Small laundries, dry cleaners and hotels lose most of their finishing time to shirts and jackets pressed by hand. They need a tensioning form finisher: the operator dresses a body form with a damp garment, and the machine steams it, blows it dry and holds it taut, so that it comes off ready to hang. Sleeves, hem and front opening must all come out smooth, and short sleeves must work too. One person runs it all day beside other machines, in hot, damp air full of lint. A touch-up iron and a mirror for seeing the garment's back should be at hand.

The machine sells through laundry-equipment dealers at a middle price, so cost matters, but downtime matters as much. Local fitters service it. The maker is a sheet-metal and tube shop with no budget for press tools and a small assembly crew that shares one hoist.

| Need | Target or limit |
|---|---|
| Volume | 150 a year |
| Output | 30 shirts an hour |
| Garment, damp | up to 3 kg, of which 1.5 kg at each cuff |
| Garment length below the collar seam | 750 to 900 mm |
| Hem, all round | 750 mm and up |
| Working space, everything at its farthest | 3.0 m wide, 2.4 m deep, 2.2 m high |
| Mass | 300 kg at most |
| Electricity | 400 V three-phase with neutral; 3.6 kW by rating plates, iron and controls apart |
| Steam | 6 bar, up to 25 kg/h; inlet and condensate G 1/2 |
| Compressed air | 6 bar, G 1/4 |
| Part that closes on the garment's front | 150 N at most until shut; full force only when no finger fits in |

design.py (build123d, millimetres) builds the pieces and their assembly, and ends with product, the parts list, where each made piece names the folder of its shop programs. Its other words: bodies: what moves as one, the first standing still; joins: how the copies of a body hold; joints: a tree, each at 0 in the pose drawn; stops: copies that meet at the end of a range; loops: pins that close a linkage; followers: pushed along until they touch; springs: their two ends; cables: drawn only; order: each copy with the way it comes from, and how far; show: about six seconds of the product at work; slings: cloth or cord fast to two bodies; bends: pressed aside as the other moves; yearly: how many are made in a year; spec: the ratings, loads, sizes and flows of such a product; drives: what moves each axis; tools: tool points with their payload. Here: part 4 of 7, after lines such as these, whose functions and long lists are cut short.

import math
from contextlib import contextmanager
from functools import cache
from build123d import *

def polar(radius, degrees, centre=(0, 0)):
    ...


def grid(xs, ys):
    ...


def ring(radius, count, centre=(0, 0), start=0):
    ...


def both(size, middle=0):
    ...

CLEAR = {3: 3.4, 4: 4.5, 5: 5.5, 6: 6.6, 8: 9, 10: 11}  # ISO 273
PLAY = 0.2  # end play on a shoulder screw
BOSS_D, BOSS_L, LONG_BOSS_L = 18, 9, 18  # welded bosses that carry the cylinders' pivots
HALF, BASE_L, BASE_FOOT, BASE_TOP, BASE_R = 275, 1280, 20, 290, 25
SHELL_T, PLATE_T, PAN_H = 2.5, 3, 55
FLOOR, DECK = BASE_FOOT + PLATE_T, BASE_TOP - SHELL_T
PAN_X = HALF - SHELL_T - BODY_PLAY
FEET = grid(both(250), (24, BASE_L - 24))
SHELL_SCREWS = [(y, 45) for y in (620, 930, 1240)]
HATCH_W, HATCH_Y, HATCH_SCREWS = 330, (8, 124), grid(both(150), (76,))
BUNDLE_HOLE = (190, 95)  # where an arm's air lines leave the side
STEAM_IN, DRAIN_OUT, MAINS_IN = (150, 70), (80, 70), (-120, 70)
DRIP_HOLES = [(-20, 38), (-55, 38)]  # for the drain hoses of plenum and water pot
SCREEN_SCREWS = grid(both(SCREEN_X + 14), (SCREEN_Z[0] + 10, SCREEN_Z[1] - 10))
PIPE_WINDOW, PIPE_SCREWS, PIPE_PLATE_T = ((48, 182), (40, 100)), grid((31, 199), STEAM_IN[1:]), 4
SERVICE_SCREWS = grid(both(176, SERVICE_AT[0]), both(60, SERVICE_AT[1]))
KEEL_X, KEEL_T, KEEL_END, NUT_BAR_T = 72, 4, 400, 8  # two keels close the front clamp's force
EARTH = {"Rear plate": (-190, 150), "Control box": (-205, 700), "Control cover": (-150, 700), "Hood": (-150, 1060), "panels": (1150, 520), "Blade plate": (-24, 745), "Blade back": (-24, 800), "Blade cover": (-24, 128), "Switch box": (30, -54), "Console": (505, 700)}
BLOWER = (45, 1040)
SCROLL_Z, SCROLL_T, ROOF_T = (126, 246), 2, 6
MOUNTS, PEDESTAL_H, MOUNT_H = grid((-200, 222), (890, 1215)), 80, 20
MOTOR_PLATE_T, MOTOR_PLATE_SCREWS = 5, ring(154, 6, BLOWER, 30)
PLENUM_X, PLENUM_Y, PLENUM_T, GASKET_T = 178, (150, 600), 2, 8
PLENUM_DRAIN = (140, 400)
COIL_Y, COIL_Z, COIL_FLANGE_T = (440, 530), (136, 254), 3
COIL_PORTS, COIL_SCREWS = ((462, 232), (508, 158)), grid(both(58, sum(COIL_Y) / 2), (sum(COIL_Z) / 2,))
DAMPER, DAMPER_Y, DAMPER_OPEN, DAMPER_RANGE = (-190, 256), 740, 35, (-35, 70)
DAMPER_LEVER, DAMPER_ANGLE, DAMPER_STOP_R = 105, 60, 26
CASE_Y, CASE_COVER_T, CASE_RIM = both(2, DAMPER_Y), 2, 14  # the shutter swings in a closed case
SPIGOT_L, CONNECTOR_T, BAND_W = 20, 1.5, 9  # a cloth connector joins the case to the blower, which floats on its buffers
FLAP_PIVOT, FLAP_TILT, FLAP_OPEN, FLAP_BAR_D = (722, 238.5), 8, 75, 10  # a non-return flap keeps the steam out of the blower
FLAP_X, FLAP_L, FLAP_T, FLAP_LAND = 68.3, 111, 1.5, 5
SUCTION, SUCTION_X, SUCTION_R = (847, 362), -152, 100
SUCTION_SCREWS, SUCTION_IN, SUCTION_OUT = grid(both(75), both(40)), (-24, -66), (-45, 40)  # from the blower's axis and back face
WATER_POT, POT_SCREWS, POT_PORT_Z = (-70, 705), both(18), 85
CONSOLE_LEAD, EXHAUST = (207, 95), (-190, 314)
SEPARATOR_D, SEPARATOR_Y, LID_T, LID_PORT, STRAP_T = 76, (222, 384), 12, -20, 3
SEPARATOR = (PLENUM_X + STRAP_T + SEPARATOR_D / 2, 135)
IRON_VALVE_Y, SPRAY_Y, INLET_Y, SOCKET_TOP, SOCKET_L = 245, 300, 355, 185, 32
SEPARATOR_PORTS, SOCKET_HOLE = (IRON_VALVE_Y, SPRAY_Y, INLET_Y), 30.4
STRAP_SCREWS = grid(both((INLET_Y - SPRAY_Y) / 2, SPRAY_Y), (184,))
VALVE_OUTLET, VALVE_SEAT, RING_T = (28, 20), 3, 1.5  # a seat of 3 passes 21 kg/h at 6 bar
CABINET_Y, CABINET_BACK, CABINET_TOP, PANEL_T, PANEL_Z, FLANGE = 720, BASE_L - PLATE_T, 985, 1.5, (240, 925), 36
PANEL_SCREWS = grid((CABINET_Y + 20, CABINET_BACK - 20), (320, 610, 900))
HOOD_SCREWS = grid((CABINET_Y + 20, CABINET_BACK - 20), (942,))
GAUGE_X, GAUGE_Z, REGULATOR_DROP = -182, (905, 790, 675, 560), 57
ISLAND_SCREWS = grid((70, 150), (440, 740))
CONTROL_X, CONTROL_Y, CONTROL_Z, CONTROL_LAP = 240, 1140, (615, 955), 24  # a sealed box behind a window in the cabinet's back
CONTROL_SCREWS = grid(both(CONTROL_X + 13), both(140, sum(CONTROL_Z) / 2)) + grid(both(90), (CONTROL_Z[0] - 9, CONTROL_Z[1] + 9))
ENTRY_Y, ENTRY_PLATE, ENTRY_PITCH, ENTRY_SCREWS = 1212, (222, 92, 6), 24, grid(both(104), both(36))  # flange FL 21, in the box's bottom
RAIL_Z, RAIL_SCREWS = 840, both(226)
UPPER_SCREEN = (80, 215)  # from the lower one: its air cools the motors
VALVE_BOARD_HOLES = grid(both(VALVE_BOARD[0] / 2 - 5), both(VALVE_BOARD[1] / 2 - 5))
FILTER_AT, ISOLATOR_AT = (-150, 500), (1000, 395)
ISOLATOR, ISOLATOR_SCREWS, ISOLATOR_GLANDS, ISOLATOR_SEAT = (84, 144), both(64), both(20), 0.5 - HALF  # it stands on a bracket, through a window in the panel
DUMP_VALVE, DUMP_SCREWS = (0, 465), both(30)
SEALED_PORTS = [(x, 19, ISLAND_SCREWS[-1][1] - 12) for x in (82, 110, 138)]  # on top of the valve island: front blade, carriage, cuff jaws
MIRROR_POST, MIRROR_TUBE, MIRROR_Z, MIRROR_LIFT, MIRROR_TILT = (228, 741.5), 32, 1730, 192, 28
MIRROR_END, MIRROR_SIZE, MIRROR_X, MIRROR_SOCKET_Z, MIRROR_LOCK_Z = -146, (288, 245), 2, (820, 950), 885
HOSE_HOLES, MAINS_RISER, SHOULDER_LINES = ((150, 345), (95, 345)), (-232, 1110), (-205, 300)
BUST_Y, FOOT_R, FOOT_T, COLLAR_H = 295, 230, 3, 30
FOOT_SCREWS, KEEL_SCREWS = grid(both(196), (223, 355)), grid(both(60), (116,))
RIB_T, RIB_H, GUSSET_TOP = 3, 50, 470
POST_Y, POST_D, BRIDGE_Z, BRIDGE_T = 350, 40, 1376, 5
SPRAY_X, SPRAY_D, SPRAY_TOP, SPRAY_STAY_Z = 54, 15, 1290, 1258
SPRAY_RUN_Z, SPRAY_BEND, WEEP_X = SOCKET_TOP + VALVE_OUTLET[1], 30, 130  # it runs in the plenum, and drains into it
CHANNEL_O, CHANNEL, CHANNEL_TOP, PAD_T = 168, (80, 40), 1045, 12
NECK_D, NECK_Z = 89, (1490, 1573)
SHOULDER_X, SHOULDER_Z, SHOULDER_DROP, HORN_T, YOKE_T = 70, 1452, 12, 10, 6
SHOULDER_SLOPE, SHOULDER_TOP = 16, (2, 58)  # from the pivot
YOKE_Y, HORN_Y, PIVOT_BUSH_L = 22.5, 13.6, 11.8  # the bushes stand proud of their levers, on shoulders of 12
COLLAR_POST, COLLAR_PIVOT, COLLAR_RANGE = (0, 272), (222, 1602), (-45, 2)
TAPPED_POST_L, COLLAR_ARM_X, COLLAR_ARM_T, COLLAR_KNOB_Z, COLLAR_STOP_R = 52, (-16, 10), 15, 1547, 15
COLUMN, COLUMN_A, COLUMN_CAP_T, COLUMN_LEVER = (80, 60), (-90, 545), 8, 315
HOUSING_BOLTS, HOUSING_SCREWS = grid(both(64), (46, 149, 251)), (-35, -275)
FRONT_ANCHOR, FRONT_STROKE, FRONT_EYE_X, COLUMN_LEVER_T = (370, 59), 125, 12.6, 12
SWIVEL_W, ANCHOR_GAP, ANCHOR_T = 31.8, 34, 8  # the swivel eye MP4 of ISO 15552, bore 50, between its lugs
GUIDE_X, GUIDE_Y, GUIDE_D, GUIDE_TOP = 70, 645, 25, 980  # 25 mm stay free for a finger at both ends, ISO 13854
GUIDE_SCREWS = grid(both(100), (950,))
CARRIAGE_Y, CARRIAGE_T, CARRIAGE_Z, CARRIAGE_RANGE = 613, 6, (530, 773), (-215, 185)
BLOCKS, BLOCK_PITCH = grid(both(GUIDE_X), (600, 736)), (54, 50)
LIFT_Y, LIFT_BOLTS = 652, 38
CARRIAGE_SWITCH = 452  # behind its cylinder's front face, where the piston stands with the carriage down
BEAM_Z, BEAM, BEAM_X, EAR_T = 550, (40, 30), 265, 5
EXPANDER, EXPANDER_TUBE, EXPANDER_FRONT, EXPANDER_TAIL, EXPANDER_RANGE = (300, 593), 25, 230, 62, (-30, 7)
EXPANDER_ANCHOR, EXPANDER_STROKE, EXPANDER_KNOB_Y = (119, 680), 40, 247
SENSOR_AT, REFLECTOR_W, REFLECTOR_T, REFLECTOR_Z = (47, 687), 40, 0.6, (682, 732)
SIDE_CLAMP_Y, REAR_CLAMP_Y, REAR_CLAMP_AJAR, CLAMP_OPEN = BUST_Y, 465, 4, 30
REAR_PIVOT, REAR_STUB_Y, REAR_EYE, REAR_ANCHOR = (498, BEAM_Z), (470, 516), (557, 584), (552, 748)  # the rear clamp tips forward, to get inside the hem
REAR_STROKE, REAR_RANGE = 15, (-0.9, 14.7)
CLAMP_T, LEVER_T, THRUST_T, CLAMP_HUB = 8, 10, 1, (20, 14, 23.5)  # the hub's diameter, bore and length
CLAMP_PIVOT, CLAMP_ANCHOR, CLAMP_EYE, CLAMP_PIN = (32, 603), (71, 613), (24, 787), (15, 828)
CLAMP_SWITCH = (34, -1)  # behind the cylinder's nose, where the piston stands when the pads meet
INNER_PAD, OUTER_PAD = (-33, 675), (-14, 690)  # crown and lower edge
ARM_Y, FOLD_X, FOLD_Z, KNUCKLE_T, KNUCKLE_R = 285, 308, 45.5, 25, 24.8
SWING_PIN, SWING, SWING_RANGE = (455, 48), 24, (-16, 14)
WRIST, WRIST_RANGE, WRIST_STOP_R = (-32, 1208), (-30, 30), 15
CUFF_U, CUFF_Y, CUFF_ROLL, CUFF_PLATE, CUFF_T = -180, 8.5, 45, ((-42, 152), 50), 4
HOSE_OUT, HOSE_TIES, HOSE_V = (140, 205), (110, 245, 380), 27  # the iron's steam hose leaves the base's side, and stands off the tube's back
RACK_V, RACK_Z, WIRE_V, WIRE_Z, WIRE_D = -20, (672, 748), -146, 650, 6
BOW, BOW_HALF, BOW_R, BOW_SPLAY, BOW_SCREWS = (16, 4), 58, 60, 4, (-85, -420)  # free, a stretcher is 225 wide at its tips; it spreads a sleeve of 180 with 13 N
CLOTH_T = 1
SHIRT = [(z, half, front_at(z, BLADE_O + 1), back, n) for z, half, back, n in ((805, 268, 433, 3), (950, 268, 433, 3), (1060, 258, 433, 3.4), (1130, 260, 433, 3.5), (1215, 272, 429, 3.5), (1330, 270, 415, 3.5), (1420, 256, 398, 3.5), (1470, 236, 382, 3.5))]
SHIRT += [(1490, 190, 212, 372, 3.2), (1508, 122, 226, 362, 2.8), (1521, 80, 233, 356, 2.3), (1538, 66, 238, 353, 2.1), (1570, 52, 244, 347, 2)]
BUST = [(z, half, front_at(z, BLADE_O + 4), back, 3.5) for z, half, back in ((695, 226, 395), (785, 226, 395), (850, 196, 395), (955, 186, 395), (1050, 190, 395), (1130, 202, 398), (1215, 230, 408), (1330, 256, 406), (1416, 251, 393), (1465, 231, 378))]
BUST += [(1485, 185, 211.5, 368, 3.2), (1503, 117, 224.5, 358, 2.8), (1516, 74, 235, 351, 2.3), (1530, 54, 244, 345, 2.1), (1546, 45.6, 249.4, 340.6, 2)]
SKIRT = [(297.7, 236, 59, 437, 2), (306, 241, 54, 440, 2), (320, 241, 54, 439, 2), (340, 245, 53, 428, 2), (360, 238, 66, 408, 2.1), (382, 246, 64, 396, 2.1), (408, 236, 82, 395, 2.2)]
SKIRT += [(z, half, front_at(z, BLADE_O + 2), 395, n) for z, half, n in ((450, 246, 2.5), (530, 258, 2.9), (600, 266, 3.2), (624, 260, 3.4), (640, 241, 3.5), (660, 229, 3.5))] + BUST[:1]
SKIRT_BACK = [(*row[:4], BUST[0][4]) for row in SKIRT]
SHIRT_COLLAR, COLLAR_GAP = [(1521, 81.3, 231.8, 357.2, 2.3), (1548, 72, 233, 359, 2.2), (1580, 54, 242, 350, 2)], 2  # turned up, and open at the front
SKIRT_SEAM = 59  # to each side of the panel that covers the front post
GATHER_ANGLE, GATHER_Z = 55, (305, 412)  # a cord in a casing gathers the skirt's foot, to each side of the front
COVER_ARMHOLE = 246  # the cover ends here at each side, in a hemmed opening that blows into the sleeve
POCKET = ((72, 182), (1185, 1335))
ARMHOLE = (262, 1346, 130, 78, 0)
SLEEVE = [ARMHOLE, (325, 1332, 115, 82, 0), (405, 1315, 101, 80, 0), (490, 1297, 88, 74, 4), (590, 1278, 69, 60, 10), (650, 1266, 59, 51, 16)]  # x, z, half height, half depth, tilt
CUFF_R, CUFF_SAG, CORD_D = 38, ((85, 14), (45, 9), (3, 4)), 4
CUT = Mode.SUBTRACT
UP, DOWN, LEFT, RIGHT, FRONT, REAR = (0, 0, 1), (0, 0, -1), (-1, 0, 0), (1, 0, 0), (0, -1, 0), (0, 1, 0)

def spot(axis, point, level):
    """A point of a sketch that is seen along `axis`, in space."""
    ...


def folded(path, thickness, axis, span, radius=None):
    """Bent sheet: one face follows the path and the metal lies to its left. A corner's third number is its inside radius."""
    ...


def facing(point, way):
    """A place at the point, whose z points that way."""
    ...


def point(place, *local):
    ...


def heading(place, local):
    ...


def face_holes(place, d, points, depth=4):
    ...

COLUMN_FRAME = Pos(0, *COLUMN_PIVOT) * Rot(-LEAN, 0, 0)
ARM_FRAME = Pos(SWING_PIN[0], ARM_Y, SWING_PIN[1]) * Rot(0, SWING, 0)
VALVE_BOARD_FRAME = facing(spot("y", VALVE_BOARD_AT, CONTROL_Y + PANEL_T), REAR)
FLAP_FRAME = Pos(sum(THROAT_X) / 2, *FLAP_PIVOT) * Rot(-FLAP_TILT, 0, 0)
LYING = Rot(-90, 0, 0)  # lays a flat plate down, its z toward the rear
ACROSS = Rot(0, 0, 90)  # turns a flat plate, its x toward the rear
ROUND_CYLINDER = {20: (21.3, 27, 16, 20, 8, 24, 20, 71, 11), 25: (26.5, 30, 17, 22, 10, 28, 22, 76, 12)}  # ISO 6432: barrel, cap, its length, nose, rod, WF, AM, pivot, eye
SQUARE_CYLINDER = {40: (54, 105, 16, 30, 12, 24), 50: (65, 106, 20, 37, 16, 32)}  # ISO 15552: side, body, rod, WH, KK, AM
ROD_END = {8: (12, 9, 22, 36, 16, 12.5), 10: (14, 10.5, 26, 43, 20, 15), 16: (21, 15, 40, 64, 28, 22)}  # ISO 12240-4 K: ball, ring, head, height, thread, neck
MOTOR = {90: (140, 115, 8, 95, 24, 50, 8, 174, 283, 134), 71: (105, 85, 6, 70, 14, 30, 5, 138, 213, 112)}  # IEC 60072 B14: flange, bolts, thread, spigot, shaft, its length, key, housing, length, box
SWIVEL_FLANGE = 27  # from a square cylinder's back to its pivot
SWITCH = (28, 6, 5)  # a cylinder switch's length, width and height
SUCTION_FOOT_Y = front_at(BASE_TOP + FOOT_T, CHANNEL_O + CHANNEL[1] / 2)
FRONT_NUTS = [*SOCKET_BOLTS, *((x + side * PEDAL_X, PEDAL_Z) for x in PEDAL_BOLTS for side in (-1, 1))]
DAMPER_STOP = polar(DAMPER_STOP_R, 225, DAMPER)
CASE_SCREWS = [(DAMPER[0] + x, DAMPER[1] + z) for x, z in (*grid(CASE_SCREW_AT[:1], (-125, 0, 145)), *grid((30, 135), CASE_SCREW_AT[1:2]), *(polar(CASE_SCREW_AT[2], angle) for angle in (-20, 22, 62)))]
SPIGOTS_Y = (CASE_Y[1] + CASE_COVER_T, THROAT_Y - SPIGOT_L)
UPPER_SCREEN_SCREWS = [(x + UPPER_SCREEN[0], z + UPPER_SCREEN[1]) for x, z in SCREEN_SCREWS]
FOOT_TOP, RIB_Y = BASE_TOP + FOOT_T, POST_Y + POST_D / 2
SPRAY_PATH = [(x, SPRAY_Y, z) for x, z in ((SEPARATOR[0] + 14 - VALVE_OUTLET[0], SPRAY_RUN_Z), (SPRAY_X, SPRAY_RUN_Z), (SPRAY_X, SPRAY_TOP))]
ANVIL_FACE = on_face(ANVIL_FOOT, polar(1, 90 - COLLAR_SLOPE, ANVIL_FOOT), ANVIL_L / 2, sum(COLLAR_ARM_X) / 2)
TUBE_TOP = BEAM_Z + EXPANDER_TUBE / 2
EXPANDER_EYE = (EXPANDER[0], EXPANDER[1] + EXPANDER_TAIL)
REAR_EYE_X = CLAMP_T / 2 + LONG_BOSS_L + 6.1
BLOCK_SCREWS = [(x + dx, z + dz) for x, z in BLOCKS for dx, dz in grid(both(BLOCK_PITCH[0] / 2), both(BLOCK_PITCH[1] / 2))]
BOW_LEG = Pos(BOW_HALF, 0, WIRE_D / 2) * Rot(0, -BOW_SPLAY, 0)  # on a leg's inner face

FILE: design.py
@cache
def make_stretcher_bow():
    """A leaf spring, drawn free."""
    (width, thickness), top, (x, _, low) = BOW, WIRE_D / 2, point(BOW_LEG, 0, 0, BOW_SCREWS[1] - 40)
    with BuildPart() as bow:
        folded([(-x, low), (-BOW_HALF, top, BOW_R), (BOW_HALF, top, BOW_R), (x, low)], thickness, "y", both(width / 2))
        for turn in (0, 180):
            face_holes(Rot(0, 0, turn) * BOW_LEG * Rot(0, -90, 0), CLEAR[3], grid(BOW_SCREWS, (0,)))
    return bow.part


# ---------------------------------------------------------------- Cloth


def even(rows, count=26):
    """Rows at even steps, on curves that pass through the given ones and never overshoot them."""
    steps = [math.hypot(b[0] - a[0], b[1] - a[1]) for a, b in zip(rows, rows[1:])]
    rates = [[(v - u) / h for u, v in zip(a, b)] for a, b, h in zip(rows, rows[1:], steps)]
    slopes = [rates[0], *([2 * p * q / (p + q) if p * q > 0 else 0 for p, q in zip(a, b)] for a, b in zip(rates, rates[1:])), rates[-1]]
    result = []
    for i in range(count):
        s, k = i * sum(steps) / (count - 1), 0
        while k < len(steps) - 1 and s > steps[k]:
            s, k = s - steps[k], k + 1
        t, h = s / steps[k], steps[k]
        result.append([(1 + 2 * t) * (1 - t) ** 2 * a + t * (1 - t) ** 2 * h * p + t * t * (3 - 2 * t) * b + t * t * (t - 1) * h * q for a, b, p, q in zip(rows[k], rows[k + 1], slopes[k], slopes[k + 1])])
    return result


def lined(rows):
    """The rows of the cloth's inner face."""
    result = []
    for k, row in enumerate(rows):
        below, above = rows[max(k - 1, 0)], rows[min(k + 1, len(rows) - 1)]
        wall = [CLOTH_T * math.hypot(1, (above[i] - below[i]) / (above[0] - below[0])) for i in (1, 2, 3)]
        result.append((row[0], row[1] - wall[0], row[2] + wall[1], row[3] - wall[2], row[4]))
    return result


def girth_points(row, side):
    """Points on half of a row's outline: the front (-1) or the back (1)."""
    z, half, front, back, n = row
    depth, points = (back if side > 0 else front) - BUST_Y, []
    for k in range(17):
        x, y = polar(1, k * 180 / 16)
        scale = (abs(x) ** n + abs(y) ** n) ** (-1 / n)
        points.append(Vector(half * x * scale, BUST_Y + depth * y * scale, z))
    return points


def girth(row, side):
    points = girth_points(row, side)
    pace = (points[1] - points[0]).length
    return Edge.make_spline(points, [Vector(0, side * pace), Vector(0, -side * pace)], parameters=list(range(len(points))), scale=False)


def panel(rows, side):
    """The front or back panel of a cloth body."""
    sections = []
    for outside, inside in zip(rows, lined(rows)):
        a, b = girth(outside, side), girth(inside, side)
        sections.append(Wire([a, Edge.make_line(a @ 1, b @ 1), b, Edge.make_line(b @ 0, a @ 0)]))
    return Solid.make_loft(sections)


def bust_cover(side):
    with BuildPart() as cover:
        add(panel(even(BUST, 40), side))
        for way in (1, -1):
            split(bisect_by=Plane((way * COVER_ARMHOLE, 0, 0), z_dir=(way, 0, 0)), keep=Keep.BOTTOM)
    return cover.part


@cache
def make_bust_cover_front():
    return bust_cover(-1)


@cache
def make_bust_cover_back():
    return bust_cover(1)


@cache
def make_gather_cord():
    """It follows the skirt's folds in an upright plane through the bust's axis."""
    forward, aside = polar(1, GATHER_ANGLE)
    reach = lambda half, front, n: ((aside / half) ** n + (forward / (BUST_Y - front)) ** n) ** (-1 / n)
    path = Edge.make_spline([Vector(0, -reach(half, front, n) - CORD_D / 2 + 0.3, z) for z, half, front, _, n in even(SKIRT, 40) if GATHER_Z[0] < z < GATHER_Z[1]])
    with BuildPart() as cord:
        add(Solid.make_loft([Wire.make_circle(CORD_D / 2, Plane(path @ (k / 24), x_dir=RIGHT, z_dir=path % (k / 24))) for k in range(25)]))
    return cord.part


@cache
def make_skirt_back():
    with BuildPart() as skirt:
        add(panel(even(SKIRT_BACK, 40), 1))
    return skirt.part


def skirt_front(side):
    with BuildPart() as skirt:
        add(panel(even(SKIRT, 40), -1))
        split(bisect_by=Plane((side * SKIRT_SEAM, 0, 0), z_dir=(side, 0, 0)), keep=Keep.TOP)
    return skirt.part


@cache
def make_skirt_right():
    return skirt_front(1)


@cache
def make_skirt_left():
    return skirt_front(-1)


@cache
def make_skirt_front():
    """It closes the bag over the front post."""
    with BuildPart() as skirt:
        add(panel(even(SKIRT, 40), -1))
        for side in (1, -1):
            split(bisect_by=Plane((side * SKIRT_SEAM, 0, 0), z_dir=(side, 0, 0)), keep=Keep.BOTTOM)
    return skirt.part


def patch(rows, side, span, thickness):
    """A piece that is sewn on the front (-1) or back (1) of a cloth body, over these rows."""
    sections = []
    for row in rows:
        curve = girth(row, side)
        start, end = (curve.param_at_point(curve.intersect(Plane.YZ.offset(x)).vertex()) for x in span)
        points = [curve @ (start + (end - start) * k / 4) for k in range(5)]
        a, b = (Edge.make_spline([p + Vector(0, side * out) for p in points]) for out in (-0.2, thickness))
        sections.append(Wire([a, Edge.make_line(a @ 1, b @ 1), b, Edge.make_line(b @ 0, a @ 0)]))
    return Solid.make_loft(sections, ruled=True)


def tube_of(outside, inside):
    """A thin wall between two runs of closed curves."""
    ends = [Face.make_surface_from_curves(outside[k], inside[k]) for k in (0, -1)]
    walls = [face for run in (outside, inside) for face in Shell.make_loft([Wire([edge]) for edge in run]).faces()]
    return Solid(Shell(walls + ends)).fix()


def closed_curve(points):
    return Edge.make_spline(points, periodic=True, parameters=list(range(len(points) + 1)))


def shirt_width(y, z):
    """Half the shirt's width at that depth and height."""
    rows = even(SHIRT, 200)
    below, above = next(pair for pair in zip(rows, rows[1:]) if pair[1][0] >= z)
    _, half, front, back, n = (a + (b - a) * (z - below[0]) / (above[0] - below[0]) for a, b in zip(below, above))
    return half * (1 - abs((y - BUST_Y) / ((back if y > BUST_Y else front) - BUST_Y)) ** n) ** (1 / n)


def shirt_collar():
    rows, sections = even(SHIRT_COLLAR, 6), []
    for pair in zip(rows, lined(rows)):
        fronts = [girth_points(row, -1) for row in pair]
        a, b = (Edge.make_spline(front[8 + COLLAR_GAP:-1] + girth_points(row, 1)[::-1] + front[1:9 - COLLAR_GAP]) for row, front in zip(pair, fronts))
        sections.append(Wire([a, Edge.make_line(a @ 1, b @ 1), b, Edge.make_line(b @ 0, a @ 0)]))
    return Solid.make_loft(sections)


@cache
def make_shirt():
    rows, (span, (low, high)) = even(SHIRT, 40), POCKET
    around = lambda row: closed_curve(girth_points(row, -1)[:-1] + girth_points(row, 1)[:0:-1])
    with BuildPart() as shirt:
        add(tube_of([around(row) for row in rows], [around(row) for row in lined(rows)]))
        with BuildSketch(Plane.YZ), Locations((BUST_Y, ARMHOLE[1])):
            Ellipse(ARMHOLE[3] - 12, ARMHOLE[2] - 16)
        extrude(amount=300, both=True, mode=CUT)  # armholes
        add(shirt_collar())
        add(patch([row for row in rows if low < row[0] < high], -1, span, CLOTH_T))  # pocket
    return shirt.part


def shirt_sleeve(side):
    """From the armhole's seam to the cuff."""
    cuff = [(point(ARM_FRAME, CUFF_U - rise, CUFF_Y, WRIST[1] - sag), CUFF_R + sag) for rise, sag in CUFF_SAG]
    rows = even([(*row, BUST_Y) for row in SLEEVE] + [(p.X, p.Z, high, math.sqrt(CUFF_R * high), SWING, p.Y) for p, high in cuff], 20)
    seam = [shirt_width(BUST_Y + ARMHOLE[3] * v, ARMHOLE[1] + ARMHOLE[2] * u) + 0.9 - ARMHOLE[0] for u, v in ring(1, 24)]
    runs = [[], []]
    for k, (x, z, high, deep, tilt, y) in enumerate(rows):
        follows = max(0, 1 - k / 7) ** 2
        for run, inset in zip(runs, (0, CLOTH_T)):
            rise, lean = polar(high - inset, tilt)
            run.append(closed_curve([Vector(side * (x + lean * u + follows * out), y + (deep - inset) * v, z + rise * u) for (u, v), out in zip(ring(1, 24), seam)]))
    with BuildPart() as piece:
        add(tube_of(*runs))
    return piece.part


@cache
def make_right_shirt_sleeve():
    return shirt_sleeve(1)


@cache
def make_left_shirt_sleeve():
    return shirt_sleeve(-1)


# ---------------------------------------------------------------- Assembly: where each copy sits, in the order of work

at, bodies, barrels, switches, on_rail, earthed = {}, {"frame": []}, {}, {}, {}, {}
joins, order, joints, stops, loops, springs, drives, cables = [], [], [], [], [], [], [], []
now = {"body": "frame", "hand": 1, "steps": order}
HANDS = ((1, "right"), (-1, "left"))
HERE = Location()


@contextmanager
def setting(**changes):
    """Sets the body that takes the next copies, or the hand: -1 mirrors what is written for the right side."""
    before = {key: now[key] for key in changes}
    now.update(changes)
    yield
    now.update(before)


def handed(vector):
    x, y, z = vector
    return [round(v, 4) + 0.0 for v in (now["hand"] * x, y, z)]


def step(names, way, travel, **more):
    if way and not isinstance(way, list):
        more.update({"from": handed(Vector(way).normalized()), "travel": travel})
    elif way:
        more["path"] = [handed(move) for move in way]
    now["steps"].append({"put": names, **(more if now["steps"] else {})})


@contextmanager
def group(name, way, travel=100):
    """What is built aside, and then goes in as one."""
    name = f"left {name}" if now["hand"] < 0 else name
    with setting(steps=[]):
        yield
        steps = now["steps"]
    now["steps"].append({"group": name, "steps": steps})
    step(["@" + name], way, travel)


def copy_of(piece, place):
    plane = Plane(place)
    at.setdefault(piece, []).append(Plane(handed(plane.origin), x_dir=handed(plane.x_dir), z_dir=handed(plane.z_dir)).location if now["hand"] < 0 else place)
    name = f"{piece}-{len(at[piece])}"
    bodies.setdefault(now["body"], []).append(name)
    return name


def join(name, **partners):
    joins.extend([name, other, kind] for kind, others in partners.items() for other in ([others] if isinstance(others, str) else others))


def put(piece, place=HERE, way=None, travel=60, in_place=None, **partners):
    """One copy. It comes from `way`, or else along its own z, and is joined as the keywords say."""
    name = copy_of(piece, place)
    step([name], None, 0, in_place=in_place) if in_place else step([name], way or heading(place, UP), travel)
    join(name, **partners)
    return name


def put_unit(parts, way, travel=60):
    """The parts (piece, place, body) of one bought unit."""
    names = []
    for piece, place, *body in parts:
        with setting(body=body[0] if body else now["body"]):
            names.append(copy_of(piece, place))
    step(names, way, travel)
    return names


def fasten(piece, points, way, frame=HERE, travel=30, past=(), **partners):
    """Screws or nuts at the points of a frame, which come from that way; past: the moves that bring them in."""
    names = [copy_of(piece, frame * facing(p, way)) for p in points]
    step(names, [heading(frame, way) * travel, *past] if past else heading(frame, way), travel)
    for name in names:
        join(name, **partners)
    return names


def on(axis, points, level):
    return [spot(axis, p, level) for p in points]


def rivet_nuts(d, points, way, sheet, frame=HERE):
    fasten(f"Rivet nut M{d}", points, way, frame, 15, crimp=sheet)


def earth(sheet, place, wall):
    """A stud that is clinched in from behind the sheet, and the serrated nut on its earth wire's ring lug."""
    put("Earth stud", place * Pos(0, 0, -wall), heading(place, DOWN), 20, press=sheet)
    put("Nut M5", place, travel=20)
    earthed[sheet] = place


def turning(axis):
    return [v * now["hand"] + 0.0 for v in handed(axis)]


def hinge(name, carrier, body, centre, axis, span=None, **more):
    joints.append({"name": name, "type": "hinge", "on": carrier, "moves": body, "at": handed(centre), "axis": turning(axis), **({"range": list(span)} if span else {}), **more})


def slide(name, carrier, body, centre, axis, span, **more):
    joints.append({"name": name, "type": "slide", "on": carrier, "moves": body, "at": handed(centre), "axis": handed(axis), "range": [round(end, 2) for end in span], **more})


def stopped(joint, span, *pairs):
    stops.extend({"joint": joint, "at": end, "between": list(pair)} for end, pair in zip(span, pairs * 2))


def driven(joint, by, rated, speed, peak=None):
    drives.append({"joint": joint, "by": list(by), "rated": round(rated, 1), "peak": round(peak or rated, 1), "speed": speed})


def push(bore, rod=0):
    """Newtons at 6 bar: out, or in if the rod is given."""
    return 0.6 * math.pi * (bore**2 - rod**2) / 4


def lever_arm(pivot, anchor, eye):
    """Metres from a pivot to a cylinder's line."""
    return (Vector(anchor) - Vector(pivot)).cross((Vector(eye) - Vector(anchor)).normalized()).length / 1000


def pinned_cylinder(name, piece, bore, stroke, anchor, eye, pin, carrier, load, way, switch=None):
    """A cylinder that swings on its rear pivot and ends in a rod end; switch: where one is fitted. Gives barrel and piston."""
    if bore in ROUND_CYLINDER:
        _, _, _, _, end, shoulder, _, pivot, _ = ROUND_CYLINDER[bore]
    else:
        _, length, _, shoulder, end, _ = SQUARE_CYLINDER[bore]
        pivot = length + SWIVEL_FLANGE
    line = Vector(eye) - Vector(anchor)
    base = Plane(anchor, x_dir=Vector(pin).cross(line), z_dir=line).location
    nut = line.length - ROD_END[end][3] - end / 2
    out = nut - (pivot + stroke + shoulder)
    barrel, rod = f"{name} cylinder", f"{name} rod"
    barrels[name] = base * Pos(0, 0, pivot + stroke)
    parts = [(f"{piece} cylinder", barrels[name], barrel), (f"{piece} piston", barrels[name] * Pos(0, 0, out), rod)]
    if switch:
        on_barrel(name, barrels[name], *switch)
    with group(barrel, way):
        unit = put_unit(parts, line)
        with setting(body=rod):
            put("Thin nut M8" if end == 8 else f"Rod nut M{end}", base * Pos(0, 0, nut))
            put(f"Rod end M{end}", base * Pos(0, 0, line.length))
    hinge(barrel, carrier, barrel, anchor, pin)
    slide(rod, barrel, rod, anchor, line.normalized(), (-out, stroke - out))
    loops.append({"between": [rod, load], "at": handed(eye), "axis": turning(pin)})
    return unit


def fit_chassis():
    with group("chassis", UP):
        pan = put("Floor pan")
        front = put("Front plate", way=FRONT, weld=pan)
        rear = put("Rear plate", way=REAR, weld=pan)
        fasten("Foot pad", on("z", FEET, FLOOR), UP, weld=pan)
        for side, _ in HANDS:
            with setting(hand=side):
                put("Nut bar", Pos(PAN_X - PLATE_T - NUT_BAR_T / 2, ARM_Y, FOLD_Z), weld=pan)
                put("Anchor lug", Pos((ANCHOR_GAP + ANCHOR_T) / 2, 0, 0) * ACROSS, weld=pan)
                keel = put("Keel", Pos(KEEL_X + KEEL_T / 2, 0, 0) * ACROSS, travel=300, weld=[pan, front])
                put("Backing bar", Pos(HOUSING_BOLTS[-1][0], PLATE_T + NUT_BAR_T / 2, 0), travel=300, weld=[front, keel])
                put("Keel nut", Pos(*KEEL_SCREWS[-1], DECK), weld=keel)
                put("Floor rib", Pos(0, ARM_Y, 0), weld=[pan, keel])
        for x, y in MOUNTS:
            put("Pedestal", Pos(x, y, FLOOR), weld=pan)
        back = put("Plenum back", Pos(0, PLENUM_Y[1] + PLENUM_T / 2, 0), weld=pan)
        wall = put("Plenum front", Pos(0, PLENUM_Y[0] - PLENUM_T / 2, 0), travel=300, weld=[pan, "Keel-1", "Keel-2"])
        put("Spring lug", way=[(-45, 0, 0), (0, 0, 200)], weld=["Keel-1", wall])
        with group("plenum", UP, 200):
            plenum = put("Plenum")
            put("Drain spigot", Pos(*PLENUM_DRAIN, SCROLL_Z[0] - PLENUM_T), DOWN, weld=plenum)
            for y in both(32, sum(COIL_Y) / 2):
                put("Coil rail", Pos(0, y, 0), travel=170, weld=plenum)
            put("Coil baffle", Pos(0, sum(COIL_Y) / 2, 0), weld=plenum)
        join(plenum, weld=[back, wall])
        duct = put("Duct", way=REAR, weld=back)
        put("Flap seat", FLAP_FRAME, REAR, weld=duct)
        put("Duct flange", weld=[duct, pan])
    for side, _ in HANDS:
        rivet_nuts(6, on("x", SHELL_SCREWS, side * PAN_X), (side, 0, 0), pan)
    rivet_nuts(6, on("x", COIL_SCREWS + STRAP_SCREWS, PLENUM_X), RIGHT, plenum)
    rivet_nuts(6, on("y", FRONT_NUTS, 0), FRONT, front)
    rivet_nuts(6, on("y", PIPE_SCREWS, BASE_L), REAR, rear)
    rivet_nuts(5, on("y", SCREEN_SCREWS, BASE_L), REAR, rear)
    earth(rear, facing(spot("y", EARTH["Rear plate"], BASE_L - PLATE_T), FRONT), PLATE_T)
    for k, (x, y) in enumerate(FEET, 1):
        with group(f"foot {k}", DOWN, 60):
            put("Levelling foot", Pos(x, y, 0))
            put("Foot nut", Pos(x, y, BASE_FOOT - 5))


def sealed(piece, points, way):
    """Fittings with a parallel thread, each on a copper ring."""
    fasten("Sealing ring", points, way)
    fasten(piece, [Vector(p) + Vector(way) * RING_T for p in points], way)


def fit_steam():
    (x, z), face = SEPARATOR, PLENUM_X + COIL_FLANGE_T
    put("Steam coil", way=RIGHT, travel=400)
    fasten("Button screw M6x16", on("x", COIL_SCREWS, face), RIGHT)
    sealed("Hose union", on("x", COIL_PORTS, face), RIGHT)
    put("Pipe grommet", facing((PLENUM_X, SPRAY_Y, SPRAY_RUN_Z), RIGHT))
    with group("separator", RIGHT, 120):  # it is built and tested on the bench
        with group("separator drum", UP):
            vessel = put("Separator", Pos(x, 0, z))
            put("Separator bottom", Pos(x, SEPARATOR_Y[0], z), FRONT, weld=vessel)
            with group("separator lid", REAR, 80):
                lid = put("Separator lid", Pos(x, SEPARATOR_Y[1], z))
                put("Separator baffle", Pos(x, 0, z), FRONT, weld=lid)
            join(lid, weld=vessel)
            fasten("Steam socket", on("z", grid((x,), SEPARATOR_PORTS), SOCKET_TOP - SOCKET_L), UP, travel=40, weld=vessel)
            for y, _ in STRAP_SCREWS:
                put("Separator strap", Pos(0, y, 0), LEFT, weld=vessel)
        put("Iron valve", Pos(x, IRON_VALVE_Y, SOCKET_TOP) * ACROSS)
        put("Steam valve", Pos(x, SPRAY_Y, SOCKET_TOP))
        sealed("Hose union", [(x, INLET_Y, SOCKET_TOP)], UP)
        sealed("Hose union", [(x, SEPARATOR_Y[1] + LID_T, z + LID_PORT)], REAR)
    fasten("Button screw M6x16", on("x", STRAP_SCREWS, PLENUM_X + STRAP_T), RIGHT)
    put("Water pot", Pos(*WATER_POT, FLOOR), [(0, 0, 10), (140, 0, 0), (0, 0, 300)])
    fasten("Button screw M6x16", on("z", grid(POT_SCREWS, (0,)), 0), DOWN, Pos(*WATER_POT, BASE_FOOT))
    fasten("Grommet", on("y", DRIP_HOLES, BASE_L), REAR)
    with group("pipe unit", REAR, 160):
        with group("pipe plate", UP):
            fasten("Steam socket", on("y", (STEAM_IN, DRAIN_OUT), BASE_L - 18), REAR, travel=40, weld=put("Pipe plate"))
        for piece, port in (("Strainer", STEAM_IN), ("Steam trap", DRAIN_OUT)):
            sealed(piece, [spot("y", port, BASE_L - 18)], FRONT)
    fasten("Button screw M6x16", on("y", PIPE_SCREWS, BASE_L + PIPE_PLATE_T), REAR)
    put("Lint screen", Pos(0, BASE_L + 1.5, 0), REAR)
    fasten("Button screw M5x16", on("y", SCREEN_SCREWS, BASE_L + 3), REAR)
    put("Cable gland", facing(spot("y", MAINS_IN, BASE_L), REAR))
    put("Gland nut", facing(spot("y", MAINS_IN, BASE_L - PLATE_T), FRONT))


def fit_fan(place):
    """The blower's flange motor, with the impeller keyed to its shaft."""
    _, bolts, _, _, _, reach, *_ = MOTOR[90]
    unit = put_unit([("Blower motor", place), ("Blower rotor", place, "blower")], heading(place, DOWN), 120)
    fasten("Button screw M8x16", on("z", ring(bolts / 2, 4, start=45), MOTOR_PLATE_T), UP, place)
    with setting(body="blower"):
        put("Blower impeller", place)
        put("Large washer M8", place * Pos(0, 0, reach))
        fasten("Button screw M8x16", [(0, 0, reach + 2)], UP, place)
    hinge("blower", "frame", "blower", place.position, heading(place, DOWN))
    return unit


def fit_blower():
    seat = SCROLL_Z[1] + ROOF_T
    fasten("Rubber mount", on("z", MOUNTS, FLOOR + PEDESTAL_H), UP)
    fasten("Lock nut M6", on("z", MOUNTS, FLOOR + PEDESTAL_H - 3), DOWN, travel=20, past=[(0, -45, 0), (0, 0, 150)])
    with setting(body="flap"):
        with group("flap", [(0, -150, 0), (0, 0, 200)]):  # through the plenum
            flap = put("Flap", FLAP_FRAME)
            put("Flap bar", FLAP_FRAME * facing((0, 0, 0), RIGHT), FRONT, weld=flap)
        for side, _ in HANDS:
            fasten("Step screw M5x4", [(side * (FLAP_X + 4), 0, 0)], (side, 0, 0), FLAP_FRAME)
    hinge("flap", "frame", "flap", FLAP_FRAME.position, LEFT, (0, FLAP_OPEN), holds_by="load")
    stopped("flap", (0,), (flap, "Flap seat-1"))
    shaft = Pos(DAMPER[0], 0, DAMPER[1])
    lever = shaft * Rot(0, -DAMPER_ANGLE, 0)
    pin = put("Spring pin 6x16", facing(spot("y", DAMPER_STOP, CASE_Y[0] - PLATE_T), REAR), FRONT, press="Duct flange-1")
    put("Case rim", way=REAR)
    with setting(body="damper"), group("shutter", REAR, 60):
        shutter = put("Shutter", shaft * Pos(0, DAMPER_Y, 0) * Rot(0, -DAMPER_OPEN, 0))
        hub = put("Shutter hub", lever * facing((0, DAMPER_Y + 1, 0), REAR), weld=shutter)
    with group("case cover", REAR, 60):
        cover = put("Case cover")
        put("Duct spigot", Pos(0, SPIGOTS_Y[0], 0), REAR, weld=cover)
    fasten("Button screw M5x12", on("y", CASE_SCREWS, SPIGOTS_Y[0]), REAR, travel=45, past=[(0, 0, 400)])
    bush = put("Damper bush", facing(spot("y", DAMPER, 0), FRONT), press="Front plate-1")
    with setting(body="damper"):
        rod = put("Damper shaft", lever, FRONT, 800)
        put("Ball knob 40", lever * facing((DAMPER_LEVER - 15, -30, 0), RIGHT))
        put("Spring pin 3x20", lever * facing((-10, DAMPER_Y + 8, 0), RIGHT), travel=40, press=[hub, rod])
    hinge("damper", "frame", "damper", spot("y", DAMPER, 0), FRONT, DAMPER_RANGE, holds_by=[bush, rod])
    stopped("damper", DAMPER_RANGE, (pin, shutter))
    with group("scroll", UP, 200):
        floor = put("Scroll floor")
        wall = put("Scroll wall", weld=floor)
        tongue = put("Scroll tongue", weld=[floor, wall])
        roof = put("Scroll roof", weld=[wall, tongue])
        put("Duct spigot", Pos(0, SPIGOTS_Y[1], 0), FRONT, weld=[floor, wall, tongue, roof])
    fasten("Button screw M6x8", on("z", MOUNTS, SCROLL_Z[0]), UP)
    connector = put("Duct connector", in_place="opened")
    for y in (SPIGOTS_Y[0] + SPIGOT_L / 2 + 2, SPIGOTS_Y[1] + SPIGOT_L / 2 - 2):
        put("Band clip", Pos(0, y, 0), in_place="tied", tie=connector)
    with group("blower", UP, 150):
        put("Motor plate", Pos(0, 0, seat))
        unit = fit_fan(facing((*BLOWER, seat + MOTOR_PLATE_T), DOWN))
    fasten("Button screw M6x16", on("z", MOTOR_PLATE_SCREWS, seat + MOTOR_PLATE_T), UP)
    driven("blower", unit, 7.3, 2870 * 6, 18)


def in_groove(name, place, bore, depth):
    """Where a switch sits in the groove of a square cylinder, that far behind its front face."""
    floor = 1 + SWITCH[2] - SQUARE_CYLINDER[bore][0] / 2
    switches[name] = place * Plane((0, floor, -depth), x_dir=UP, z_dir=FRONT).location


def on_barrel(name, place, depth, side):
    """Where a switch sits on its band round a cylinder."""
    switches[name] = Plane(point(place, 0, 0, -depth), x_dir=heading(place, DOWN), z_dir=heading(place, (side, 0, 0))).location


def fit_cylinders_in_base():
    length = SQUARE_CYLINDER[40][1]
    stroke = CARRIAGE_RANGE[1] - CARRIAGE_RANGE[0]
    place = Pos(0, LIFT_Y, FLOOR + length + stroke)
    in_groove("carriage", place, 40, CARRIAGE_SWITCH)
    unit = put_unit([("Carriage cylinder", place), ("Carriage piston", place * Pos(0, 0, -CARRIAGE_RANGE[0]), "carriage")], UP)
    fasten("Button screw M6x16", on("z", grid(both(LIFT_BOLTS / 2), both(LIFT_BOLTS / 2, LIFT_Y)), BASE_FOOT), DOWN)
    slide("carriage", "frame", "carriage", (0, GUIDE_Y, BEAM_Z), UP, CARRIAGE_RANGE)
    driven("carriage", unit, push(40), 150)
    anchor, eye = (0, *FRONT_ANCHOR), point(COLUMN_FRAME, 0, 0, -COLUMN_LEVER)
    # Shut, the cylinder has stroke to spare, so that the blade stalls on the post. It only shuts the blade: a spring opens it
    unit = pinned_cylinder("front clamp", "Front", 50, FRONT_STROKE, anchor, eye, RIGHT, "frame", "column", [(eye - Vector(anchor)).normalized() * 400])
    outside = ANCHOR_GAP / 2 + ANCHOR_T
    fasten("Shoulder screw 12x50", [(outside, *FRONT_ANCHOR)], RIGHT, travel=125, past=[(0, 80, 32), (300, 0, 0)])
    fasten("Lock nut M10", [(-outside - PLAY, *FRONT_ANCHOR)], LEFT, travel=25, past=[(0, 80, 32), (-300, 0, 0)])
    driven("front clamp", unit, push(50) * lever_arm(COLUMN_FRAME.position, anchor, eye), 15)

def fit_body():
    with group("body", UP, 900):
        with group("body frame", UP):
            shell = put("Base shell")
            front = put("Cabinet front", weld=shell)
            back = put("Cabinet back", weld=shell)
            with group("control box", FRONT):
                box = put("Control box")
                sides = [put("Control box side", Pos(side * (CONTROL_X - PANEL_T / 2), 0, 0) * ACROSS, (side, 0, 0), weld=box) for side, _ in HANDS]
            join(back, weld=[box, *sides])
            put("Isolator bracket", weld=shell)
            put("Suction plate", weld=shell)
            put("Mirror socket", Pos(*MIRROR_POST), REAR, weld=front)
            fasten("Weld nut M8", [(MIRROR_POST[0], CABINET_Y, MIRROR_LOCK_Z)], FRONT, weld=front)
        for (side, _), (wall, y) in grid(HANDS, ((front, CABINET_Y + 20), (back, CABINET_BACK - 20))):
            rivet_nuts(5, on("x", [p for p in PANEL_SCREWS + HOOD_SCREWS if p[0] == y], side * HALF), (side, 0, 0), wall)
        rivet_nuts(5, on("z", HATCH_SCREWS, BASE_TOP), UP, shell)
        rivet_nuts(6, on("z", FOOT_SCREWS, BASE_TOP), UP, shell)
        rivet_nuts(5, on("x", SERVICE_SCREWS, HALF), RIGHT, shell)
        rivet_nuts(6, on("y", GUIDE_SCREWS, CABINET_Y), FRONT, front)
        rivet_nuts(5, on("y", CONTROL_SCREWS + UPPER_SCREEN_SCREWS + grid(both(32, FILTER_AT[0]), FILTER_AT[1:]), CABINET_BACK), REAR, back)
        earth(box, facing(spot("y", EARTH["Control box"], CONTROL_Y + PANEL_T), REAR), PANEL_T)
        place = Pos(0, ENTRY_Y, CONTROL_Z[0])
        put("Entry plate", Pos(0, 0, CONTROL_Z[0]), DOWN)
        fasten("Button screw M5x16", on("z", ENTRY_SCREWS, -ENTRY_PLATE[2]), DOWN, place, past=[(0, -45, 0), (450, 0, 0)])
        fasten("Nut M5", on("z", ENTRY_SCREWS, PANEL_T), UP, place)
        put("Plenum gasket", way=DOWN, travel=300, glue=shell)
        put("Valve island", Pos(0, CABINET_Y + SHELL_T, 0), REAR)
        fasten("Button screw M5x12", on("y", ISLAND_SCREWS, CABINET_Y), FRONT)
        fasten("Sealed regulator", SEALED_PORTS, UP, Pos(0, CABINET_Y + SHELL_T, 0))
        place = facing(spot("y", DUMP_VALVE, CABINET_Y + SHELL_T), REAR) * Rot(0, 0, 180)
        put("Dump valve", place)
        fasten("Button screw M5x12", on("z", grid((0,), DUMP_SCREWS), -SHELL_T), DOWN, place)
        for x in both(GUIDE_X):
            put("Guide rod", Pos(x, GUIDE_Y, 0))
        fasten("Button screw M8x16", on("z", grid(both(GUIDE_X), (GUIDE_Y,)), DECK), DOWN)
    for side, _ in HANDS:
        fasten("Button screw M6x16", on("x", SHELL_SCREWS, side * HALF), (side, 0, 0))
        put("Grommet", facing((side * HALF, *BUNDLE_HOLE), (side, 0, 0)))
    put("Grommet", facing(spot("y", CONSOLE_LEAD, 0), FRONT))
    put("Tube grommet", facing((HALF, *HOSE_OUT), RIGHT))
    for hole in HOSE_HOLES:
        put("Grommet", facing(spot("y", hole, CABINET_Y), FRONT))
    put("Grommet", Pos(*MAINS_RISER, BASE_TOP), travel=720)
    put("Grommet", facing((FILTER_AT[0] + 75, CABINET_BACK, FILTER_AT[1]), REAR))
    put("Hose grommet", facing(spot("y", EXHAUST, CABINET_BACK), REAR))


def fit_cabinet():
    place = facing((SUCTION_X, *SUCTION), RIGHT)
    unit = put_unit([("Suction motor", place), ("Suction rotor", place, "suction fan")], UP, 750)
    fasten("Washer M6", on("z", SUCTION_SCREWS, -MOTOR_PLATE_T), DOWN, place)
    fasten("Button screw M6x16", on("z", SUCTION_SCREWS, -MOTOR_PLATE_T - 1.6), DOWN, place)
    hinge("suction fan", "frame", "suction fan", place.position, LEFT)
    driven("suction fan", unit, 1.4, 2800 * 6, 3)
    inside = CABINET_Y + SHELL_T
    for z in GAUGE_Z:
        place = facing((GAUGE_X, CABINET_Y, z), FRONT)
        put_unit([("Gauge", place), ("Gauge dial", place)], FRONT)
        put("Panel nut M30", facing((GAUGE_X, inside, z), REAR), [(0, 45, 0), (-150, 0, 0)])
        put("Regulator", facing((GAUGE_X, inside, z - REGULATOR_DROP), FRONT), [(0, 80, 0), (-150, 0, 0)])
        put("Panel nut M30", facing((GAUGE_X, CABINET_Y, z - REGULATOR_DROP), FRONT), travel=35)
    place = facing((ISOLATOR_SEAT, *ISOLATOR_AT), LEFT)
    put("Isolator", place)
    fasten("Button screw M5x12", on("z", grid((0,), ISOLATOR_SCREWS), 4), UP, place)
    fasten("Nut M5", on("z", grid((0,), ISOLATOR_SCREWS), -SHELL_T), DOWN, place)
    fasten("Cable gland", on("z", grid((0,), ISOLATOR_GLANDS), -SHELL_T), DOWN, place)
    place = facing((0, CONTROL_Y + PANEL_T, RAIL_Z), REAR)
    rail = put("Mounting rail", place, travel=160)
    fasten("Button screw M5x12", on("z", grid(RAIL_SCREWS, (0,)), -PANEL_T), DOWN, place)
    fasten("Nut M5", on("z", grid(RAIL_SCREWS, (0,)), 1), UP, place, 160)
    x = RAIL_SCREWS[0] + 10
    for piece in ("Terminal block", "Circuit breaker", "Motor starter", "Motor starter", "Heater contactor", "Heater contactor", "Safety relay", "Interlock relay", "Power supply"):
        width, height, _ = SWITCHGEAR[piece]
        on_rail[put(piece, place * Pos(x + width / 2, 0, 0), travel=160, snap=rail)] = (x + width / 2, height)
        x += width + 2
    place = VALVE_BOARD_FRAME
    fasten("Standoff M3x10", on("z", VALVE_BOARD_HOLES, 0), UP, place, 160)
    fasten("Button screw M3x6", on("z", VALVE_BOARD_HOLES, -PANEL_T), DOWN, place)
    put("Valve board", place * Pos(0, 0, 10), travel=160)
    fasten("Button screw M3x6", on("z", VALVE_BOARD_HOLES, 11.6), UP, place, 160)
    put("Lint screen", Pos(UPPER_SCREEN[0], CABINET_BACK + 1.5, UPPER_SCREEN[1]), REAR)
    fasten("Button screw M5x16", on("y", UPPER_SCREEN_SCREWS, CABINET_BACK + 3), REAR)
    place = facing(spot("y", FILTER_AT, CABINET_BACK), REAR)
    put("Air filter", place)
    fasten("Button screw M5x16", on("z", grid(both(32), (0,)), 4), UP, place)


def fit_pad(place, way, travel, plate, reflector=False):
    with group(f"pad {len(at.get('Hem pad', ())) + 1}", way, travel):
        pad = put("Hem pad", place, glue=plate)
        put("Pad piping", place, in_place="tied", tie=pad)
        if reflector:
            put("Reflector strip", place, heading(place, RIGHT), glue=pad)


def fit_hem_clamp(name, frame, carrier, ajar, plate, reflector=False):
    """The pads, lever and cylinder on a clamp frame that is already welded to its carrier."""
    lever_y, eye_y = (CLAMP_T + LEVER_T) / 2 + THRUST_T, CLAMP_T / 2 + LONG_BOSS_L + 8.1
    pivot = point(frame, CLAMP_PIVOT[0], lever_y, CLAMP_PIVOT[1])
    swung = frame * Pos(*spot("y", CLAMP_PIVOT, 0)) * Rot(0, ajar, 0) * Pos(*spot("y", CLAMP_PIVOT, 0)).inverse()
    aside, outward = heading(frame, REAR), heading(swung, RIGHT)
    fit_pad(frame * Pos(*spot("y", INNER_PAD, 0)), UP, 300, plate, reflector)
    with setting(body=name):
        with group(f"{name} lever", aside, 20):
            lever = put("Clamp lever", swung * Pos(0, lever_y, 0))
            put("Boss", swung * facing(spot("y", CLAMP_EYE, lever_y + LEVER_T / 2), REAR), weld=lever)
            hub = put("Clamp hub", swung * facing(spot("y", CLAMP_PIVOT, lever_y - LEVER_T / 2), REAR), weld=lever)
            put("Clamp bush", swung * facing(spot("y", CLAMP_PIVOT, lever_y - LEVER_T / 2), FRONT), press=hub)
        with group(f"{name} pad", UP, 300):
            lug = put("Pad lug", swung * Pos(0, THRUST_T, 0))
            place = swung * Pos(*spot("y", OUTER_PAD, THRUST_T))
            fit_pad(place, -outward, 60, put("Outer pad plate", place, -outward, weld=lug))
        # The screw is eased to set the pad parallel, and then drawn tight; the pad is drawn as fixed
        fasten("Button screw M6x16", [spot("y", CLAMP_PIN, lever_y + LEVER_T / 2)], REAR, swung)
    with setting(body=carrier):
        fasten("Shoulder screw 10x25", [spot("y", CLAMP_PIVOT, CLAMP_T / 2 + 25 + PLAY)], REAR, frame, 45)
        fasten("Thin nut M8", [spot("y", CLAMP_PIVOT, -CLAMP_T / 2)], FRONT, frame)
    anchor, eye = point(frame, *spot("y", CLAMP_ANCHOR, eye_y)), point(swung, *spot("y", CLAMP_EYE, eye_y))
    unit = pinned_cylinder(name, "Hem", 20, 25, anchor, eye, -aside, carrier, name, aside, CLAMP_SWITCH)
    fasten("Shoulder screw 8x16", [spot("y", CLAMP_ANCHOR, eye_y + 8.1)], REAR, frame)
    with setting(body=name):
        fasten("Shoulder screw 8x12", [spot("y", CLAMP_EYE, eye_y + 6.1)], REAR, swung)
    hinge(name, carrier, name, pivot, aside, (-ajar, CLAMP_OPEN - ajar))
    driven(name, unit, push(20) * lever_arm(point(frame, *spot("y", CLAMP_PIVOT, eye_y)), anchor, eye), 60)


def weld_clamp_frame(piece, frame, tube):
    clamp = put(piece, frame, weld=tube)
    put("Long boss", frame * facing(spot("y", CLAMP_ANCHOR, CLAMP_T / 2), REAR), weld=clamp)
    return put("Inner pad plate", frame * Pos(*spot("y", INNER_PAD, 0)), heading(frame, RIGHT), 20, weld=clamp)


def fit_rear_expander():
    """The rear clamp, on a stub that tips between two ears of the beam."""
    name, frame, outside = "rear expander", Pos(0, REAR_CLAMP_Y, 0) * ACROSS, BEAM[1] / 2 + EAR_T
    anchor, eye = (spot("x", end, REAR_EYE_X) for end in (REAR_ANCHOR, REAR_EYE))
    with setting(body=name), group(name, FRONT):
        with group("rear expander frame", UP):
            stub = put("Rear stub")
            pad = weld_clamp_frame("Rear clamp frame", frame, stub)
            put("Long boss", facing(spot("x", REAR_EYE, CLAMP_T / 2), RIGHT), weld="Rear clamp frame-1")
        put("Expander bush", facing(spot("x", REAR_PIVOT, -14.8), RIGHT), press=stub)
        fit_hem_clamp("rear clamp", frame, name, REAR_CLAMP_AJAR, pad, reflector=True)
    fasten("Shoulder screw 12x40", [spot("x", REAR_PIVOT, outside)], RIGHT, travel=70)
    fasten("Lock nut M10", [spot("x", REAR_PIVOT, outside - 40 - PLAY)], LEFT)
    unit = pinned_cylinder(name, "Rear", 20, REAR_STROKE, anchor, eye, RIGHT, "carriage", name, RIGHT)
    fasten("Shoulder screw 8x16", [spot("x", REAR_ANCHOR, REAR_EYE_X + 8.1)], RIGHT)
    with setting(body=name):
        fasten("Shoulder screw 8x12", [spot("x", REAR_EYE, REAR_EYE_X + 6.1)], RIGHT)
    hinge(name, "carriage", name, spot("x", REAR_PIVOT, 0), RIGHT, REAR_RANGE)
    driven(name, unit, push(20, 8) * lever_arm(spot("x", REAR_PIVOT, REAR_EYE_X), anchor, eye), 25)


def fit_carriage():
    eye_z = TUBE_TOP + BOSS_L + 6.1
    anchor, eye = (*EXPANDER_ANCHOR, eye_z), (*EXPANDER_EYE, eye_z)
    with setting(body="carriage"):
        with group("carriage", UP, 500):
            with group("carriage frame", UP):
                plate = put("Carriage plate")
                put("Carriage tongue", weld=plate)
                beam = put("Carriage beam", way=FRONT, weld=plate)
                for side, _ in HANDS:
                    with setting(hand=side):
                        for way in (1, -1):
                            put("Beam ear", Pos(*EXPANDER, BEAM_Z + way * (BEAM[1] + EAR_T) / 2) * LYING, (0, 0, way), weld=beam)
                        seat = eye_z - 8.1 - BOSS_L
                        put("Boss", Pos(*anchor[:2], seat), weld=put("Expander lug", Pos(*anchor[:2], seat - 3) * LYING, REAR, weld=plate))
                for x in both((BEAM[1] + EAR_T) / 2):
                    put("Beam ear", Pos(x, *REAR_PIVOT) * Rot(0, 0, -90), FRONT, weld=beam)
                seat = REAR_EYE_X - 8.1 - BOSS_L
                put("Boss", facing(spot("x", REAR_ANCHOR, seat), RIGHT), weld=put("Expander lug", Pos(seat - 3, *REAR_ANCHOR) * ACROSS * Rot(0, -90, 0), FRONT, weld=plate))
            for x, z in BLOCKS:
                put("Guide block", Pos(x, CARRIAGE_Y + CARRIAGE_T, z), REAR)
            fasten("Button screw M8x16", on("y", BLOCK_SCREWS, CARRIAGE_Y), FRONT)
            put("Hem sensor", facing(spot("y", SENSOR_AT, CARRIAGE_Y), FRONT))
            put("Panel nut M18", facing(spot("y", SENSOR_AT, CARRIAGE_Y + CARRIAGE_T), REAR))
            fit_rear_expander()
        fasten("Rod nut M12", [(0, LIFT_Y, CARRIAGE_Z[1] + 8)], UP)
    put("Guide bracket")
    fasten("Button screw M6x16", on("y", GUIDE_SCREWS, CABINET_Y - 4), FRONT, travel=20)
    fasten("Button screw M8x16", on("z", grid(both(GUIDE_X), (GUIDE_Y,)), GUIDE_TOP + 4), UP)
    for side, word in HANDS:
        name, frame = f"{word} expander", Pos(EXPANDER[0], SIDE_CLAMP_Y, 0)
        with setting(hand=side, body=name):
            with group("expander", RIGHT):
                with group("expander frame", UP):
                    arm = put("Expander arm", Pos(*EXPANDER, BEAM_Z) * ACROSS)
                    put("Arm cap", facing((EXPANDER[0], EXPANDER_FRONT, BEAM_Z), FRONT), weld=arm)
                    put("Boss", Pos(*EXPANDER_EYE, TUBE_TOP), weld=arm)
                    put("Weld stud M8x20", Pos(EXPANDER[0], EXPANDER_KNOB_Y, TUBE_TOP), weld=arm)
                    pad = weld_clamp_frame("Side clamp frame", frame, arm)
                put("Expander bush", Pos(*EXPANDER, BEAM_Z - 14.8), press=arm)
                put("Ball knob 32", Pos(EXPANDER[0], EXPANDER_KNOB_Y, TUBE_TOP + 7))
                fit_hem_clamp(f"{word} hem clamp", frame, name, 0, pad)
            with setting(body="carriage"):
                top = BEAM_Z + BEAM[1] / 2 + EAR_T
                fasten("Shoulder screw 12x40", [(*EXPANDER, top)], UP, travel=70)
                fasten("Lock nut M10", [(*EXPANDER, top - 40 - PLAY)], DOWN)
            unit = pinned_cylinder(name, "Expander", 20, EXPANDER_STROKE, anchor, eye, DOWN, "carriage", name, UP)
            fasten("Shoulder screw 8x12", [(*eye[:2], eye_z + 6.1)], UP)
            with setting(body="carriage"):
                fasten("Shoulder screw 8x16", [(*anchor[:2], eye_z + 8.1)], UP, travel=45, past=[(200, 0, 0)])
            hinge(name, "carriage", name, (*EXPANDER, BEAM_Z), UP, EXPANDER_RANGE)
            driven(name, unit, push(20, 8) * EXPANDER_TAIL / 1000, 25)


SHOULDER_STROKE = 15


def fit_bust():
    top = BRIDGE_Z + BRIDGE_T
    with group("spray pipe", [(-110, 0, 0), (0, 0, 200)]):
        pipe = put("Spray pipe")
        put("Spray pipe cap", Pos(*SPRAY_PATH[-1]), weld=pipe)
    join(pipe, crimp="Steam valve-1")  # a compression fitting, which a spanner undoes
    with group("bust", UP, 1100):
        with group("bust frame", UP):
            foot = put("Bust foot")
            put("Collar bead", weld=put("Skirt collar", weld=foot))
            put("Suction spigot", Pos(0, SUCTION_FOOT_Y, BASE_TOP), DOWN, weld=foot)
            channel = put("Suction channel", COLUMN_FRAME, weld=foot)
            put("Channel cap", COLUMN_FRAME, weld=channel)
            post = put("Bust post", weld=foot)
            rib = put("Foot rib", weld=[foot, post])
            for x in both((CHANNEL[0] + RIB_T) / 2):
                put("Foot gusset", Pos(x, 0, 0) * ACROSS, travel=200, weld=[foot, channel, rib])
            put("Tapped post", facing((POST_D / 2, POST_Y, SPRAY_STAY_Z), RIGHT), weld=post)
            bridge = put("Bridge", way=REAR, weld=[post, channel])
            yokes = [put("Yoke", Pos(0, BUST_Y, 0) * Rot(0, 0, turn) * Pos(0, -YOKE_Y, 0), weld=bridge) for turn in (0, 180)]
            neck = put("Neck", Pos(0, BUST_Y, 0), weld=yokes)
            anvil = put("Collar anvil", way=FRONT, weld=neck)
            cap = put("Neck cap", Pos(0, BUST_Y, NECK_Z[1]), weld=neck)
            put("Tapped post", Pos(*COLLAR_POST, NECK_Z[1] + 3), weld=cap)
        put("Tube grommet", Pos(*SHOULDER_LINES, BASE_TOP + FOOT_T))
        place = Pos(0, BUST_Y, BRIDGE_Z)
        unit = put_unit([("Shoulder cylinder", place), ("Shoulder piston", place, "shoulder rod")], DOWN)
        put("Nose nut", Pos(0, BUST_Y, top), [(0, 0, 50), (120, 0, 0)])
        with setting(body="shoulder rod"):
            put("Rod nut M10", Pos(0, BUST_Y, SHOULDER_Z - ROD_END[10][3] - 5), [(0, 0, 28), (120, 0, 0)])
            eye = put("Rod end M10", Pos(0, BUST_Y, SHOULDER_Z), UP, 24)
        for turn, word in ((0, "right"), (180, "left")):
            name, frame = f"{word} shoulder", Pos(0, BUST_Y, SHOULDER_Z) * Rot(0, 0, turn) * Pos(SHOULDER_X, 0, 0)
            with setting(body=name), group(name, heading(frame, RIGHT), 200):
                lever = put("Shoulder lever", frame * Pos(0, -HORN_Y, 0))
                put("Shoulder horn", frame * Pos(*spot("y", SHOULDER_TOP, 0)) * Rot(0, SHOULDER_SLOPE, 0), weld=lever)
                put("Shoulder bush", frame * facing((0, YOKE_T / 2 - YOKE_Y, 0), REAR), press=lever)
            fasten("Shoulder screw 8x12", [(0, YOKE_T / 2 - YOKE_Y + 12 + PLAY, 0)], REAR, frame, 60)
            fasten("Thin nut M6", [(0, -YOKE_T / 2 - YOKE_Y, 0)], FRONT, frame)
            hinge(name, "frame", name, frame.position, heading(frame, REAR), (0, SHOULDER_DROP) if turn == 0 else None)
            loops.append({"between": [name, "shoulder rod"], "type": "slot", "at": [0, BUST_Y, SHOULDER_Z], "axis": list(REAR), "along": list(RIGHT)})
        with setting(body="shoulder rod"):
            put("Grooved pin 10x36", facing((0, BUST_Y - 18, SHOULDER_Z), REAR), press=eye)
        put("Post pad", COLUMN_FRAME, heading(COLUMN_FRAME, FRONT), glue=channel)
        put("Anvil pad", ANVIL_FACE, glue=anvil)
    slide("shoulder rod", "frame", "shoulder rod", (0, BUST_Y, SHOULDER_Z), UP, (0, SHOULDER_STROKE))
    driven("right shoulder", unit, push(25, 10) * SHOULDER_X / 1000, 15)
    fasten("Button screw M6x16", on("z", FOOT_SCREWS, FOOT_TOP), UP)
    fasten("Button screw M8x16", on("z", KEEL_SCREWS, FOOT_TOP), UP)
    put("Pipe tab", way=[(0, 0, 22), (200, 0, 0)])
    fasten("Button screw M8x16", [(POST_D / 2 + TAPPED_POST_L + 2, POST_Y, SPRAY_STAY_Z)], RIGHT)
    put("Hatch", way=[(0, -10, 0), (0, 0, 60)])
    fasten("Button screw M5x12", on("z", HATCH_SCREWS, BASE_TOP + PANEL_T), UP)


def fit_cloth():
    back = put("Skirt back", in_place="opened")
    skirts = [put(piece, in_place="opened", sew=back) for piece in ("Skirt right", "Skirt left")]
    skirts.append(put("Skirt front", in_place="opened", sew=list(skirts)))
    cover = put("Bust cover back", in_place="opened", sew=back)
    front = put("Bust cover front", in_place="opened", sew=[cover, *skirts])
    for (side, _), skirt in zip(HANDS, skirts):
        put("Gather cord", Pos(0, BUST_Y, 0) * Rot(0, 0, side * GATHER_ANGLE), in_place="opened", sew=skirt)
    put("Skirt drawstring", Pos(0, 0, SKIRT[0][0] - CORD_D / 2 + 0.3), in_place="tied", tie="Skirt collar-1", sew=[back, *skirts])
    put("Neck drawstring", Pos(0, BUST_Y, BUST[-1][0] + CORD_D / 2 - 0.2), in_place="tied", tie="Neck-1", sew=[cover, front])
